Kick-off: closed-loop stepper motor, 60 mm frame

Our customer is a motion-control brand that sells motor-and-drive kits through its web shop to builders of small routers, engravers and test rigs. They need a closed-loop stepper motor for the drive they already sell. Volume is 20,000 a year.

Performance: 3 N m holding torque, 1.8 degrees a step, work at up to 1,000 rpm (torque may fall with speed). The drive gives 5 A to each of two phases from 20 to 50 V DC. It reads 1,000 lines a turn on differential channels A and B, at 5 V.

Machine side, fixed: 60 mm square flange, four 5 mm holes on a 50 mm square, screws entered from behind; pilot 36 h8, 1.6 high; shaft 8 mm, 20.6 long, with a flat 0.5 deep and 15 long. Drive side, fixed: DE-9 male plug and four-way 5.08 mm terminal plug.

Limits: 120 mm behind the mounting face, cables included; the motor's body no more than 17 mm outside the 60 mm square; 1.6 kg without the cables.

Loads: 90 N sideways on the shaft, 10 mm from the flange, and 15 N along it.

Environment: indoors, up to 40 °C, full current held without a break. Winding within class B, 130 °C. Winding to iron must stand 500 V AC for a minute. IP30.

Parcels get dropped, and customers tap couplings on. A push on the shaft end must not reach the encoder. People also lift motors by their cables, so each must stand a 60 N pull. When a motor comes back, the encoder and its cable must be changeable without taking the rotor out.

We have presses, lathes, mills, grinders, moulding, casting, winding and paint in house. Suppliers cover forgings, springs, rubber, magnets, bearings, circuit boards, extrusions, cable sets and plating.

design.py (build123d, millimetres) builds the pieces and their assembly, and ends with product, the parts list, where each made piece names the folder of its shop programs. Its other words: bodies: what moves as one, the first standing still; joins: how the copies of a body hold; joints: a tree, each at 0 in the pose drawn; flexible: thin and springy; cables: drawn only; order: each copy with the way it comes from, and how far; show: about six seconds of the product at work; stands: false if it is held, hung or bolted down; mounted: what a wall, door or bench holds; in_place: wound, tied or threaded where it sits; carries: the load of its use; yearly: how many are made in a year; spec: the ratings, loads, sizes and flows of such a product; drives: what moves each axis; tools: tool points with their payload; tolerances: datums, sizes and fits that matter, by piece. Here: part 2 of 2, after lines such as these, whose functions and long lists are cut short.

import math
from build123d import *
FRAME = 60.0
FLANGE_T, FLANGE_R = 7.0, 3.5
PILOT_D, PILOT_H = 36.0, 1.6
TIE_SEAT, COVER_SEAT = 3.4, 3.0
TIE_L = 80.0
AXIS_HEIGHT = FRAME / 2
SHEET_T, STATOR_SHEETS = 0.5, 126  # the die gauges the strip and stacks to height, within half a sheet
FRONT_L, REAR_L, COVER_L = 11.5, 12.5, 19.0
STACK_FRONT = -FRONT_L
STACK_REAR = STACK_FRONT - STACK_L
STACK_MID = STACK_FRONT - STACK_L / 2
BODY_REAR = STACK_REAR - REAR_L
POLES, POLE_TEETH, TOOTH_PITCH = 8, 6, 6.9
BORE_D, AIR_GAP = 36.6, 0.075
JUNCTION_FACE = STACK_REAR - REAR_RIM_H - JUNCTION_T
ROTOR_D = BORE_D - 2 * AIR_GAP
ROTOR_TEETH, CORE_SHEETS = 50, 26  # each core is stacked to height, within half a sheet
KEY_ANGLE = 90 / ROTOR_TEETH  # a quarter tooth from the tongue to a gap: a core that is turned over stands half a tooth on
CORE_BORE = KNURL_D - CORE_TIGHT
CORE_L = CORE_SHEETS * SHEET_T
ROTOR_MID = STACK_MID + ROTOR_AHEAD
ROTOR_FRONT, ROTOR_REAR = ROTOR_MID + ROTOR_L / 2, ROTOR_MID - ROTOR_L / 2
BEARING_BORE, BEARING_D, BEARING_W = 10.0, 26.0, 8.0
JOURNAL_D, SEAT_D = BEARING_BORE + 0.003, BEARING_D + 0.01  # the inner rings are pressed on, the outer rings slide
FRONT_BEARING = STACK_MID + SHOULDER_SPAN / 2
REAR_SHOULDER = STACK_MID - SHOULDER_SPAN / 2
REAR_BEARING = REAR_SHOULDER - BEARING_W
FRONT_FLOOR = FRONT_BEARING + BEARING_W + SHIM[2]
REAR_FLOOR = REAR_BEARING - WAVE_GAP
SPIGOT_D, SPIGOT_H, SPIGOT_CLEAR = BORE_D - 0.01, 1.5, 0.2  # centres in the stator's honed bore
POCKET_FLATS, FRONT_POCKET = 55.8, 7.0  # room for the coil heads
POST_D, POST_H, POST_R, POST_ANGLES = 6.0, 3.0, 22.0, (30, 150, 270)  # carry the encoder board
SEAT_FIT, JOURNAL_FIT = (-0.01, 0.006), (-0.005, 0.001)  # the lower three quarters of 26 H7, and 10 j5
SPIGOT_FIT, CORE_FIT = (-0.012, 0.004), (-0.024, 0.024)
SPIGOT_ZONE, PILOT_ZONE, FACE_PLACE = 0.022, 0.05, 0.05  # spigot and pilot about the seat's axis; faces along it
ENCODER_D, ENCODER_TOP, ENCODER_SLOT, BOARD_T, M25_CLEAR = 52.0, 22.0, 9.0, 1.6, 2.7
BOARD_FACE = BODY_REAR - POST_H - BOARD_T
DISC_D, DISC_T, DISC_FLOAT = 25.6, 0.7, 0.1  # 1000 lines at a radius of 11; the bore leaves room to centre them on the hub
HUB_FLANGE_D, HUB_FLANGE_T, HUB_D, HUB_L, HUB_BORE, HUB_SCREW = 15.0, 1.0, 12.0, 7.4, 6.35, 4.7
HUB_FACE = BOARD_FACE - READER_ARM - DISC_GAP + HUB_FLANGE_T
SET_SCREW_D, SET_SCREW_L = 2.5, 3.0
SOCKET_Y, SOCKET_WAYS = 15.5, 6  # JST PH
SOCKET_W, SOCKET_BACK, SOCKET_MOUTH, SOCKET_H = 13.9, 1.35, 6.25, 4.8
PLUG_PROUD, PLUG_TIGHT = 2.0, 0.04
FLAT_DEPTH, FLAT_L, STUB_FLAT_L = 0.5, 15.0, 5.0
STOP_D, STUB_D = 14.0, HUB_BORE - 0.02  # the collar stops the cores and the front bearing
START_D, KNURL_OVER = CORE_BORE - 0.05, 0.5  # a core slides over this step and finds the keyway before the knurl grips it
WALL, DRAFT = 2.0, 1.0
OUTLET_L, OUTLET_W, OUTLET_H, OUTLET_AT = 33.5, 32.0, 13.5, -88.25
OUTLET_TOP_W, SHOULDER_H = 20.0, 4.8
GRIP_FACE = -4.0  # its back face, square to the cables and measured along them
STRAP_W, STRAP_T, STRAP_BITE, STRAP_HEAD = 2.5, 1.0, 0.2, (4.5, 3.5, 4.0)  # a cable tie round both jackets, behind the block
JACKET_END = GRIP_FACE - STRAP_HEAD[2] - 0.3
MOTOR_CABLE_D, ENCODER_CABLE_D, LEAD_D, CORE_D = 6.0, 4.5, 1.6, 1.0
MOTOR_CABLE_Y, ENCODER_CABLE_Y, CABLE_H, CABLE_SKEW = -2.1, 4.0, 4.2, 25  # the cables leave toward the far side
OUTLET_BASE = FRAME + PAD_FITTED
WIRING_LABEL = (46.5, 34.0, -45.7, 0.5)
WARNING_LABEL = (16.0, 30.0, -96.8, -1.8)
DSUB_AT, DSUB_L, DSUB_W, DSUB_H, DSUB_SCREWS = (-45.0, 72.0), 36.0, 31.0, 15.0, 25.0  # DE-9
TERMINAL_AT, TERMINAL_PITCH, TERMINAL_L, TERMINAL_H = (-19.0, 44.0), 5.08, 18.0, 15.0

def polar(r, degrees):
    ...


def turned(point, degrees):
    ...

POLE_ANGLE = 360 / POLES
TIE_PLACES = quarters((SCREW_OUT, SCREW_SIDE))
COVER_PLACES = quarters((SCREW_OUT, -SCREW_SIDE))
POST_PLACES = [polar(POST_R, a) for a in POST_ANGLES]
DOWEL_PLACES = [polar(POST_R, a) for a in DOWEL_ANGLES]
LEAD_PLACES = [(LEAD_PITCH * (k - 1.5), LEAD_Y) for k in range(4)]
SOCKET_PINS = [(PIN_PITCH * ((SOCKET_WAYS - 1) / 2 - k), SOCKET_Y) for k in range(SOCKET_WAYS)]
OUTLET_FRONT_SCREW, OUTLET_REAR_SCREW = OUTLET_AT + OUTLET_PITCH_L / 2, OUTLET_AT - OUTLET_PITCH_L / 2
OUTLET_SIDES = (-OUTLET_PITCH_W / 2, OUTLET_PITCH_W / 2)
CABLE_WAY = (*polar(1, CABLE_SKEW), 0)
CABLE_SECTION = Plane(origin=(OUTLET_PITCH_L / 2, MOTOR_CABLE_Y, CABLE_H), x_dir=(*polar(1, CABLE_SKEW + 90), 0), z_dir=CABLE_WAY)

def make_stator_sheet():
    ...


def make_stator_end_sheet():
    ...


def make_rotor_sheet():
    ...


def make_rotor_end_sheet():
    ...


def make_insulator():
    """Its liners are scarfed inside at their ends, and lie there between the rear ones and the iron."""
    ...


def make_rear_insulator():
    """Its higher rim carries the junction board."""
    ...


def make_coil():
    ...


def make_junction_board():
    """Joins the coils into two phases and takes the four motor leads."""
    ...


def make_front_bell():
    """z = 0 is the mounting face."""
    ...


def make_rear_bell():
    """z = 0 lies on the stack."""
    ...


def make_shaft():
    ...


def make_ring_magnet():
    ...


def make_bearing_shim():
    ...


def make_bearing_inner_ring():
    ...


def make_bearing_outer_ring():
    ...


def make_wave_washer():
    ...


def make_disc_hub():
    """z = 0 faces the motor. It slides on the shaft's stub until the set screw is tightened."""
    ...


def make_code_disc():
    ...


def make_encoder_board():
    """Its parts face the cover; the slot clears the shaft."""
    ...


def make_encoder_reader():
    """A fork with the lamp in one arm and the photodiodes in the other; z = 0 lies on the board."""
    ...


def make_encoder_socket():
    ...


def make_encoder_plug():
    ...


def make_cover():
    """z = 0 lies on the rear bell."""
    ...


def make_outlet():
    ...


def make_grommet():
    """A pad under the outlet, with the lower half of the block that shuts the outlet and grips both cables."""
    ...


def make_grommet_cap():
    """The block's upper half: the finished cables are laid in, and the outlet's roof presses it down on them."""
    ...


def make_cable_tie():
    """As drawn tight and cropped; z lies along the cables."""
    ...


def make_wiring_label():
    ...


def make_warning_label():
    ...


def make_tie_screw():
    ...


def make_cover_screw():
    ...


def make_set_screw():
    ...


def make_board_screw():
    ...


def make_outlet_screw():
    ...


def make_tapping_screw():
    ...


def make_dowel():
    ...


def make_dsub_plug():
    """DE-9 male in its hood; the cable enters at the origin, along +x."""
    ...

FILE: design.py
def make_motor_plug():
    """Four-way screw terminal plug for the drive; the leads enter at x = 0."""
    with BuildPart() as plug:
        with BuildSketch(Plane.XZ):
            Polygon((0, 0), (TERMINAL_L, 0), (TERMINAL_L, 7), (10, 7), (9, TERMINAL_H), (2, TERMINAL_H), (0, 10), align=None)
        extrude(amount=2 * TERMINAL_PITCH, both=True)
        with Locations((5.5, 0, TERMINAL_H)):
            with GridLocations(0, TERMINAL_PITCH, 1, 4):
                Hole(1.9, 3)
        with Locations(Plane.YZ.offset(TERMINAL_L).shift_origin((TERMINAL_L, 0, 3.5))):
            with GridLocations(TERMINAL_PITCH, 0, 4, 1):
                Box(2, 2, 12, mode=Mode.SUBTRACT)
    return plug.part


# ---- Places ----
MOTOR = Plane(origin=(0, 0, AXIS_HEIGHT), x_dir=(0, 1, 0), z_dir=(1, 0, 0)).location
OUTLET = Pos(OUTLET_AT, 0, OUTLET_BASE)
REARWARD = Rot(180, 0, 0)
ON_BOARD = MOTOR * Pos(0, 0, BOARD_FACE) * Rot(0, 180, 0)


def at(z, x=0.0, y=0.0, turn=0.0):
    """A place in the motor: z along the shaft."""
    return MOTOR * Pos(x, y, z) * Rot(Z=turn)


def on_side(spec, lean=0.0, start=0.0):
    """A label's place on the near side face, which leans in behind start."""
    return Pos(start, -FRAME / 2, AXIS_HEIGHT) * Rot(Z=-lean) * Pos(spec[2] - start, 0, spec[3]) * Rot(X=90)


# Each stator sheet is turned a quarter turn on the last. The two middle cores are turned over, which sets them half a tooth on.
# The finished rotor is magnetised so that its cores are north, south, south, north.
STATOR_PLACES = [at(STACK_REAR + k * SHEET_T, turn=90 * k) for k in range(STATOR_SHEETS)]
CORES = [at(ROTOR_REAR), at(ROTOR_MID) * REARWARD, at(ROTOR_MID + CORE_L) * REARWARD, at(ROTOR_FRONT - CORE_L)]
CORE_PLACES = [[core * Pos(Z=k * SHEET_T) for k in range(CORE_SHEETS)] for core in CORES]

if __name__ == "__main__":
    stator_sheet, rotor_sheet, rotor_end_sheet = make_stator_sheet(), make_rotor_sheet(), make_rotor_end_sheet()
    coil, magnet, dowel = make_coil(), make_ring_magnet(), make_dowel()
    inner_ring, outer_ring = make_bearing_inner_ring(), make_bearing_outer_ring()
    tie_screw, cover_screw, board_screw = make_tie_screw(), make_cover_screw(), make_board_screw()
    outlet_screw, tapping_screw = make_outlet_screw(), make_tapping_screw()
    assembly = Compound(children=[
        at(0) * make_front_bell(),  # Front bell-1
        at(STACK_REAR) * make_rear_bell(),  # Rear bell-1
        *[place * stator_sheet for place in STATOR_PLACES[:-1]],  # Stator sheet
        STATOR_PLACES[-1] * make_stator_end_sheet(),  # Stator end sheet-1
        at(STACK_FRONT) * make_insulator(),  # Insulator-1
        at(STACK_REAR) * REARWARD * make_rear_insulator(),  # Rear insulator-1
        *[at(STACK_MID, turn=POLE_ANGLE * k) * coil for k in range(POLES)],  # Coil
        at(JUNCTION_FACE) * make_junction_board(),  # Junction board-1
        at(0) * make_shaft(),  # Shaft-1
        *[place * rotor_sheet for core in CORE_PLACES for place in core[:-1]],  # Rotor sheet
        *[core[-1] * rotor_end_sheet for core in CORE_PLACES],  # Rotor end sheet
        *[at(z) * magnet for z in (ROTOR_REAR + CORE_L, ROTOR_MID + CORE_L)],  # Ring magnet
        *[at(z) * inner_ring for z in (FRONT_BEARING, REAR_BEARING)],  # Bearing inner ring
        *[at(z) * outer_ring for z in (FRONT_BEARING, REAR_BEARING)],  # Bearing outer ring
        at(FRONT_BEARING + BEARING_W) * make_bearing_shim(),  # Bearing shim-1
        at(REAR_FLOOR) * make_wave_washer(),  # Wave washer-1
        *[at(-TIE_SEAT, x, y) * tie_screw for x, y in TIE_PLACES],  # Tie screw
        at(HUB_FACE) * make_disc_hub(),  # Disc hub-1
        at(HUB_FACE - HUB_FLANGE_T - DISC_T) * make_code_disc(),  # Code disc-1
        at(HUB_FACE - HUB_SCREW, STUB_D / 2 - FLAT_DEPTH + SET_SCREW_L) * Rot(Y=90) * make_set_screw(),  # Set screw-1
        ON_BOARD * Pos(0, 0, -BOARD_T) * make_encoder_board(),  # Encoder board-1
        ON_BOARD * make_encoder_reader(),  # Encoder reader-1
        ON_BOARD * make_encoder_socket(),  # Encoder socket-1
        ON_BOARD * make_encoder_plug(),  # Encoder plug-1
        *[at(BOARD_FACE, x, y) * dowel for x, y in DOWEL_PLACES],  # Dowel
        *[ON_BOARD * Pos(x, y) * board_screw for x, y in POST_PLACES],  # Board screw
        at(BODY_REAR) * make_cover(),  # Cover-1
        *[at(BODY_REAR - COVER_L + COVER_SEAT, x, y) * REARWARD * cover_screw for x, y in COVER_PLACES],  # Cover screw
        OUTLET * make_grommet(),  # Grommet-1
        OUTLET * make_grommet_cap(),  # Grommet cap-1
        OUTLET * CABLE_SECTION.offset(GRIP_FACE - STRAP_HEAD[2] / 2).location * make_cable_tie(),  # Cable tie-1
        OUTLET * make_outlet(),  # Outlet-1
        *[Pos(OUTLET_FRONT_SCREW, y, OUTLET_BASE + SHOULDER_H) * outlet_screw for y in OUTLET_SIDES],  # Outlet screw
        *[Pos(OUTLET_REAR_SCREW, y, OUTLET_BASE + SHOULDER_H) * tapping_screw for y in OUTLET_SIDES],  # Tapping screw
        on_side(WIRING_LABEL) * make_wiring_label(),  # Wiring label-1
        on_side(WARNING_LABEL, DRAFT, BODY_REAR) * make_warning_label(),  # Warning label-1
        Pos(*DSUB_AT, DSUB_H / 2) * make_dsub_plug(),  # D-sub plug-1
        Pos(*TERMINAL_AT, 0) * make_motor_plug(),  # Motor plug-1
    ])


# ---- Product ----
def copies(name, count):
    return [f"{name}-{k + 1}" for k in range(count)]


def made(folder, material, finish, **more):
    return {"folder": folder, "material": material, "finish": finish, **more}


def one_by_one(names, way, travel):
    return [{"put": [name], "from": way, "travel": travel} for name in names]


def spot(z, x=0.0, y=0.0):
    return [z, x, AXIS_HEIGHT + y]


def bell_limits(face, way, floor, hole, *more):
    """From the stator face, the bearing seat and a hole; the spigot stands on that face toward way."""
    seat = [SEAT_D / 2, 0, floor + way * BEARING_W / 2]
    return {"datums": [[(FRAME + POCKET_FLATS) / 4, 0, face], seat, hole],
            "features": [{"at": seat, "size": SEAT_FIT},
                         {"at": [0, 0, face + way * SPIGOT_H / 2], "d": SPIGOT_D, "size": SPIGOT_FIT, "position": SPIGOT_ZONE},
                         {"at": [SEAT_D / 2 - 1, 0, floor], "place": FACE_PLACE},
                         {"at": [SEAT_D / 2 + 1, 0, face + way * SPIGOT_H], "place": FACE_PLACE}, *more]}


# The air gap's limits hold for the honed stator and the ground rotor; they are listed for each sheet
STATOR_LIMITS = {"features": [{"at": [*polar(BORE_D / 2, TOOTH_PITCH / 2), SHEET_T / 2], "size": "JS5"}]}
ROTOR_LIMITS = {"features": [{"at": [*polar(ROTOR_D / 2, KEY_ANGLE + 180 / ROTOR_TEETH), SHEET_T / 2], "size": "js5"},
                             {"at": [-CORE_BORE / 2, 0, SHEET_T / 2], "size": CORE_FIT}]}
SHAFT_LIMITS = {"features": [*({"at": [-JOURNAL_D / 2, 0, z + BEARING_W / 2], "size": JOURNAL_FIT} for z in (FRONT_BEARING, REAR_BEARING)),
                             *({"at": [-(JOURNAL_D + START_D) / 4, 0, z], "place": FACE_PLACE} for z in (FRONT_BEARING, REAR_SHOULDER))]}

FRONT, REAR, UP, DOWN, FAR, NEAR = [1, 0, 0], [-1, 0, 0], [0, 0, 1], [0, 0, -1], [0, 1, 0], [0, -1, 0]
STATOR_PACK = copies("Stator sheet", STATOR_SHEETS - 1) + ["Stator end sheet-1"]
ROTOR_PACKS = [copies("Rotor sheet", 4 * (CORE_SHEETS - 1))[k * (CORE_SHEETS - 1):][:CORE_SHEETS - 1] + [f"Rotor end sheet-{k + 1}"] for k in range(4)]
COILS = copies("Coil", POLES)
STEEL_SHEET = "electrical steel M400-50A"
BLACK_PAINT, STACK_PAINT, BLACK_PLASTIC = "#38383a paint", "#3e3c39 paint", "#393b3f plastic"

CABLE_Z = OUTLET_BASE + CABLE_H
LEAD_COLOURS = ("green", "black", "blue", "red")  # B+, B-, A-, A+
LEAD_WAYS = (1, 0, 2, 3)  # so that the motor plug reads A+, A-, B+, B- from its far end
CORE_COLOURS = ("black", "red", "yellow", "green", "blue", "white")  # 0 V, +5 V, A+, A-, B+, B-: D-sub pins 1 to 6
MOTOR_JACKET_END = (TERMINAL_AT[0] - 18, TERMINAL_AT[1], 5.0)


def cable(d, finish, *through):
    return {"d": d, "finish": finish, "through": [["frame", list(point), list(way)] for point, way in through]}


def in_grommet(y, along, aside=0.0, up=0.0):
    """A point on the axis of one of the grommet's grooves, or beside it."""
    dx, dy = turned((along, aside), CABLE_SKEW)
    return OUTLET_FRONT_SCREW + dx, y + dy, CABLE_Z + up


def jacket_end(y):
    """How far along its groove a jacket ends: both end level, behind the tie."""
    return JACKET_END - (y - MOTOR_CABLE_Y) * CABLE_WAY[1]


def jacket(d, y, straight, bend, end):
    """Out of the grommet, round to the far side, down to the floor, and forward to its end."""
    x, side, _ = in_grommet(y, straight, bend)
    x += bend
    return cable(d, "black rubber", (in_grommet(y, jacket_end(y)), CABLE_WAY), (in_grommet(y, straight), CABLE_WAY), ((x, side, CABLE_Z), FAR),
                 ((x, end[1], end[2] + end[0] - x), DOWN), (end, FRONT))


def motor_lead(k):
    """From its pad on the junction board, through the rear bell's window, up and forward into the jacket."""
    x, y = LEAD_PLACES[k]
    end = in_grommet(MOTOR_CABLE_Y, JACKET_END, 0.85 * (1 if k > 1 else -1), 0.85 * (1 if k in (0, 3) else -1))
    loop, low = (end[2] - AXIS_HEIGHT - y) / 2, AXIS_HEIGHT + y
    return cable(LEAD_D, f"{LEAD_COLOURS[k]} plastic", (spot(JUNCTION_FACE, x, y), REAR), (spot(end[0], x, y), REAR),
                 ((end[0] - loop, (x + end[1]) / 2 - 1, low + loop), UP), (end, CABLE_WAY))


def motor_tail(k):
    """From the jacket's far end to its terminal."""
    x, y, z = MOTOR_JACKET_END
    return cable(LEAD_D, f"{LEAD_COLOURS[k]} plastic", ((x, y + 0.85 * (1 if k > 1 else -1), z + 0.85 * (1 if k in (0, 3) else -1)), FRONT),
                 ((TERMINAL_AT[0], y + TERMINAL_PITCH * (LEAD_WAYS[k] - 1.5), z), FRONT))


def encoder_core(k):
    """From the plug on the encoder board, up through the cover's notch and forward into the jacket."""
    x, y = BOARD_FACE - SOCKET_H / 2, -SOCKET_PINS[k][0]
    end = in_grommet(ENCODER_CABLE_Y, jacket_end(ENCODER_CABLE_Y), *polar(CORE_D, 180 - 60 * k))
    return cable(CORE_D, f"{CORE_COLOURS[k]} plastic", (spot(x, y, SOCKET_Y + SOCKET_MOUTH + PLUG_PROUD), UP), (spot(x, y, FRAME / 2), UP), (end, CABLE_WAY))


CABLES = [jacket(MOTOR_CABLE_D, MOTOR_CABLE_Y, 6.9, 19.0, MOTOR_JACKET_END), jacket(ENCODER_CABLE_D, ENCODER_CABLE_Y, 4.3, 13.5, (*DSUB_AT, DSUB_H / 2)),
          *map(motor_lead, range(4)), *map(motor_tail, range(4)), *map(encoder_core, range(SOCKET_WAYS))]

product = {
    "name": "Closed-loop stepper motor, 60 mm frame, 3 N m",
    "yearly": 20000,
    "pieces": {
        "Front bell": made("front_bell", "aluminium A380", BLACK_PAINT),
        "Rear bell": made("rear_bell", "aluminium A380", BLACK_PAINT),
        "Stator sheet": made("stator_sheet", STEEL_SHEET, STACK_PAINT),
        "Stator end sheet": made("stator_end_sheet", STEEL_SHEET, STACK_PAINT),
        "Insulator": made("insulator", "PA6 V0", "white plastic"),
        "Rear insulator": made("rear_insulator", "PA6 V0", "white plastic"),
        "Coil": made("coil", "copper", "copper", flexible=True),  # enamelled wire, class F, laid on its pole by a needle winder
        "Junction board": made("junction_board", "FR4", "green"),
        "Shaft": made("shaft", "stainless steel 303", "stainless steel"),
        "Rotor sheet": made("rotor_sheet", STEEL_SHEET, "steel"),
        "Rotor end sheet": made("rotor_end_sheet", STEEL_SHEET, "steel"),
        "Disc hub": made("disc_hub", "brass C360", "brass"),
        "Encoder board": made("encoder_board", "FR4", "green"),
        "Cover": made("cover", "PA6-GF30", BLACK_PLASTIC),
        "Outlet": made("outlet", "PA6-GF30", BLACK_PLASTIC),
        "Grommet": made("grommet", "rubber NBR", "black rubber"),  # 70 Shore A
        "Grommet cap": made("grommet_cap", "rubber NBR", "black rubber"),  # 70 Shore A
        "Wiring label": made("wiring_label", "PET", "white plastic"),
        "Warning label": made("warning_label", "PET", "white plastic"),
        "Ring magnet": {"bought": "NdFeB ring magnet N42SH 34 x 12.7 x 2.5, axially oriented", "finish": "nickel", "grams": 14.6},
        "Bearing inner ring": {"bought": "BEARING 6000"},  # ordered as 6000-2Z C3: about 0.008 of clearance is left when pressed on and warm
        "Bearing outer ring": {"bought": "BEARING 6000"},
        "Bearing shim": {"bought": "shim ring DIN 988 19 x 26 x 0.6", "finish": "steel", "grams": 1.1},
        "Wave washer": {"bought": "wave spring washer for bearing 6000, 21 x 25.4 x 0.4, three waves, free height 1.25", "material": "spring steel",
                        "finish": "blackened steel", "grams": 0.5, "flexible": True},
        "Code disc": {"bought": "glass code disc 25.6 x 0.7, 1000 lines", "material": "glass", "finish": "clear", "grams": 0.7},
        "Encoder reader": {"bought": "transmissive optical encoder module with locating pegs, 2 channels, 1000 lines, 5 V 20 mA", "finish": "black plastic", "grams": 1.2},
        "Encoder socket": {"bought": "JST S6B-PH-K socket, 6 ways", "finish": "white plastic", "grams": 0.4},
        "Encoder plug": {"bought": "JST PHR-6 plug, 6 ways", "finish": "white plastic", "grams": 0.3},
        "D-sub plug": {"bought": "D-sub DE-9 male plug with hood", "finish": "grey plastic", "grams": 18},
        "Motor plug": {"bought": "pluggable screw terminal, 4 ways, 5.08 pitch, 12 A", "finish": "green plastic", "grams": 7},
        "Cable tie": {"bought": "cable tie 100 x 2.5, PA66, 80 N", "finish": "black plastic", "grams": 0.15, "flexible": True},
        "Dowel": {"bought": "ISO2338 2.5x6", "finish": "steel"},
        "Tie screw": {"bought": "motor tie screw, cross pan head, M3 x 80, class 8.8", "material": "steel", "finish": "zinc steel", "grams": 4.8,
                      "threads": [{"male": True, "d": 3, "pitch": 0.5, "from": [0, 0, 20 - TIE_L], "to": [0, 0, -TIE_L]}]},
        "Cover screw": {"bought": "ISO4762 M3x25", "finish": "blackened steel"},
        "Set screw": {"bought": "ISO4026 M2.5x3", "finish": "blackened steel"},
        "Board screw": {"bought": "ISO7045 M2.5x6", "finish": "zinc steel"},
        "Outlet screw": {"bought": "ISO7045 M2.5x10", "finish": "nickel"},
        "Tapping screw": {"bought": "TAPPING 2.2x13", "finish": "nickel"},
    },
    "bodies": {
        "frame": ["Front bell-1"],
        "rotor": ["Shaft-1", *sum(ROTOR_PACKS, []), *copies("Ring magnet", 2), *copies("Bearing inner ring", 2), "Disc hub-1", "Code disc-1", "Set screw-1"],
    },
    # Not listed: the coils are wound tight round their poles, trap the insulators and are varnished to them; every screw in metal has thread locker
    "joins": [
        *[[a, b, "press"] for pack in (STATOR_PACK, *ROTOR_PACKS) for a, b in zip(pack, pack[1:])],
        *[[sheet, "Shaft-1", "press"] for sheet in sum(ROTOR_PACKS, [])[:-2]],  # the last two lie over the relief at the collar
        *[[f"Ring magnet-{k + 1}", pack[end], "glue"] for k, end in enumerate((-1, 0)) for pack in ROTOR_PACKS[2 * k:2 * k + 2]],
        *[[ring_name, "Shaft-1", "press"] for ring_name in copies("Bearing inner ring", 2)],
        *[[name, "Junction board-1", "solder"] for name in COILS],
        ["Junction board-1", "Rear insulator-1", "glue"],
        *[[name, "Rear bell-1", "press"] for name in copies("Dowel", 2)],
        ["Code disc-1", "Disc hub-1", "glue"],
        ["Encoder reader-1", "Encoder board-1", "solder"],
        ["Encoder socket-1", "Encoder board-1", "solder"],
        ["Encoder plug-1", "Encoder socket-1", "press"],
        ["Wiring label-1", STATOR_PACK[STATOR_SHEETS // 2], "glue"],  # it sticks to all the sheets under it
        ["Warning label-1", "Cover-1", "glue"],
    ],
    "joints": [{"name": "shaft", "type": "hinge", "on": "frame", "moves": "rotor", "at": spot(0), "axis": FRONT}],
    "drives": [{"joint": "shaft", "by": [STATOR_PACK[STATOR_SHEETS // 4], ROTOR_PACKS[1][0]], "rated": 3.0, "peak": 3.0, "speed": 6000, "brake": False}],
    "tools": [{"on": "Shaft-1", "at": spot(10), "payload_kg": 9}],
    # Supply, from a closed-loop drive of its own (20 to 50 V DC; an emergency stop cuts it; no brake, no fan):
    #   phase A and phase B, 5 A each, 0.45 ohm: drive - motor plug - 4 x 0.75 mm2 - junction board - four coils in series
    #   +5 V, 0.15 A: drive - D-sub pins 2 and 1 - encoder cable - encoder plug - encoder board (reader and line driver)
    #   channels A and B: reader - line driver - two twisted pairs - D-sub pins 3 to 6 - the drive's encoder input; shield on the D-sub's shell
    "cables": CABLES,
    "order": [
        # The wound stator is impregnated with class F varnish, which fills the gaps between wire, liner and iron; then its bore is honed.
        # Each one is then tested from winding to iron: 500 V AC for a minute, and 100 megohm or more at 500 V DC.
        {"group": "stator", "steps": [
            {"put": STATOR_PACK[:1]}, *one_by_one(STATOR_PACK[1:], FRONT, 2),
            {"put": ["Insulator-1"], "from": FRONT, "travel": 40}, {"put": ["Rear insulator-1"], "from": REAR, "travel": 35},
            {"put": COILS, "in_place": "wound"},
            {"put": ["Junction board-1"], "from": REAR, "travel": 6}]},
        *[{"group": f"core {k + 1}", "steps": [{"put": pack[:1]}, *one_by_one(pack[1:], way, 2)]}
          for k, (pack, way) in enumerate(zip(ROTOR_PACKS, (FRONT, REAR, REAR, FRONT)))],
        # The cores go on with ROTOR_STOCK on their teeth. This group is then ground to ROTOR_D, between the centres that its journals were ground on.
        {"group": "ground rotor", "steps": [
            {"put": ["Shaft-1"]},
            *one_by_one(["@core 4", "Ring magnet-2", "@core 3", "@core 2", "Ring magnet-1", "@core 1"], REAR, 90)]},
        {"group": "rotor", "steps": [
            {"put": ["@ground rotor"]},
            {"put": ["Bearing inner ring-1", "Bearing outer ring-1"], "from": FRONT, "travel": 35},
            {"put": ["Bearing inner ring-2", "Bearing outer ring-2"], "from": REAR, "travel": 35}]},
        # With the hub clamped on a spindle by its set screw, the disc's lines are centred within 0.01 under a camera before the glue is cured.
        {"group": "disc", "steps": [
            {"put": ["Disc hub-1"]}, {"put": ["Code disc-1"], "from": REAR, "travel": 10}]},
        {"group": "encoder", "steps": [
            {"put": ["Encoder board-1"]}, {"put": ["Encoder reader-1", "Encoder socket-1"], "from": REAR, "travel": 6}]},
        {"put": ["Rear bell-1"]},
        {"put": copies("Dowel", 2), "from": REAR, "travel": 8},
        {"put": ["Wave washer-1"], "from": FRONT, "travel": 15},
        # The motor cable's free end is threaded through the bell's window first.
        {"put": ["@stator"], "from": FRONT, "travel": 15},
        {"put": ["@rotor"], "from": FRONT, "travel": 100},
        {"put": ["Bearing shim-1"], "from": FRONT, "travel": 26},
        {"put": ["Front bell-1"], "from": FRONT, "travel": 36},
        {"put": copies("Tie screw", 4), "from": FRONT, "travel": 85},
        # The disc is laid in the reader's fork, on the feeler. Board and hub go on together, over the dowels and the stub.
        {"put": ["@encoder", "@disc"], "from": REAR, "travel": 18},
        {"put": copies("Board screw", 3), "from": REAR, "travel": 12},
        # The disc is slid against a feeler of DISC_GAP on the reader's inner arm, and the hub is locked there.
        {"put": ["Set screw-1"], "from": FAR, "travel": 8},
        {"put": ["Cover-1"], "from": REAR, "travel": 20},
        {"put": copies("Cover screw", 4), "from": REAR, "travel": 30},
        # The motor cable's free end is drawn up through the pad's window. The finished encoder cable is plugged in through it.
        {"put": ["Grommet-1"], "from": UP, "travel": 10},
        {"put": ["Encoder plug-1", "D-sub plug-1"], "from": UP, "travel": 22},
        {"put": ["Cable tie-1"], "in_place": "tied"},
        {"put": ["Grommet cap-1"], "from": UP, "travel": 10},
        {"put": ["Outlet-1"], "from": UP, "travel": 16},
        {"put": copies("Outlet screw", 2) + copies("Tapping screw", 2), "from": UP, "travel": 25},
        {"put": ["Wiring label-1", "Warning label-1"], "from": NEAR, "travel": 10},
        {"put": ["Motor plug-1"], "from": UP, "travel": 20},
    ],
    "show": [{"move": {"shaft": 90}, "seconds": 0.6}, {"move": {"shaft": 180}, "seconds": 0.6}, {"move": {"shaft": 270}, "seconds": 0.6},
             {"move": {"shaft": 360}, "seconds": 0.6}, {"move": {"shaft": 1080}, "seconds": 2, "steady": True}, {"move": {"shaft": 0}, "seconds": 2}],
    "tolerances": {
        "Front bell": bell_limits(STACK_FRONT, -1, FRONT_FLOOR, [*TIE_PLACES[0], -FLANGE_T],
                                  {"at": [0, 0, PILOT_H / 2], "d": PILOT_D, "size": "h8", "position": PILOT_ZONE}),
        "Rear bell": bell_limits(0, 1, REAR_FLOOR - STACK_REAR, [*DOWEL_PLACES[0], -REAR_L - POST_H / 2]),
        "Stator sheet": STATOR_LIMITS, "Stator end sheet": STATOR_LIMITS,
        "Rotor sheet": ROTOR_LIMITS, "Rotor end sheet": ROTOR_LIMITS,
        "Shaft": SHAFT_LIMITS,
    },
    "stands": False,
    "mounted": ["Front bell-1"],
    "carries": [{"on": ["Shaft-1"], "newtons": 90}],
    "spec": {"grams": 1450, "ip": 30, "mates": [["Front bell-1", "holes 50"]], "loads": [{"joint": "shaft", "newton_metres": 3}]},
}
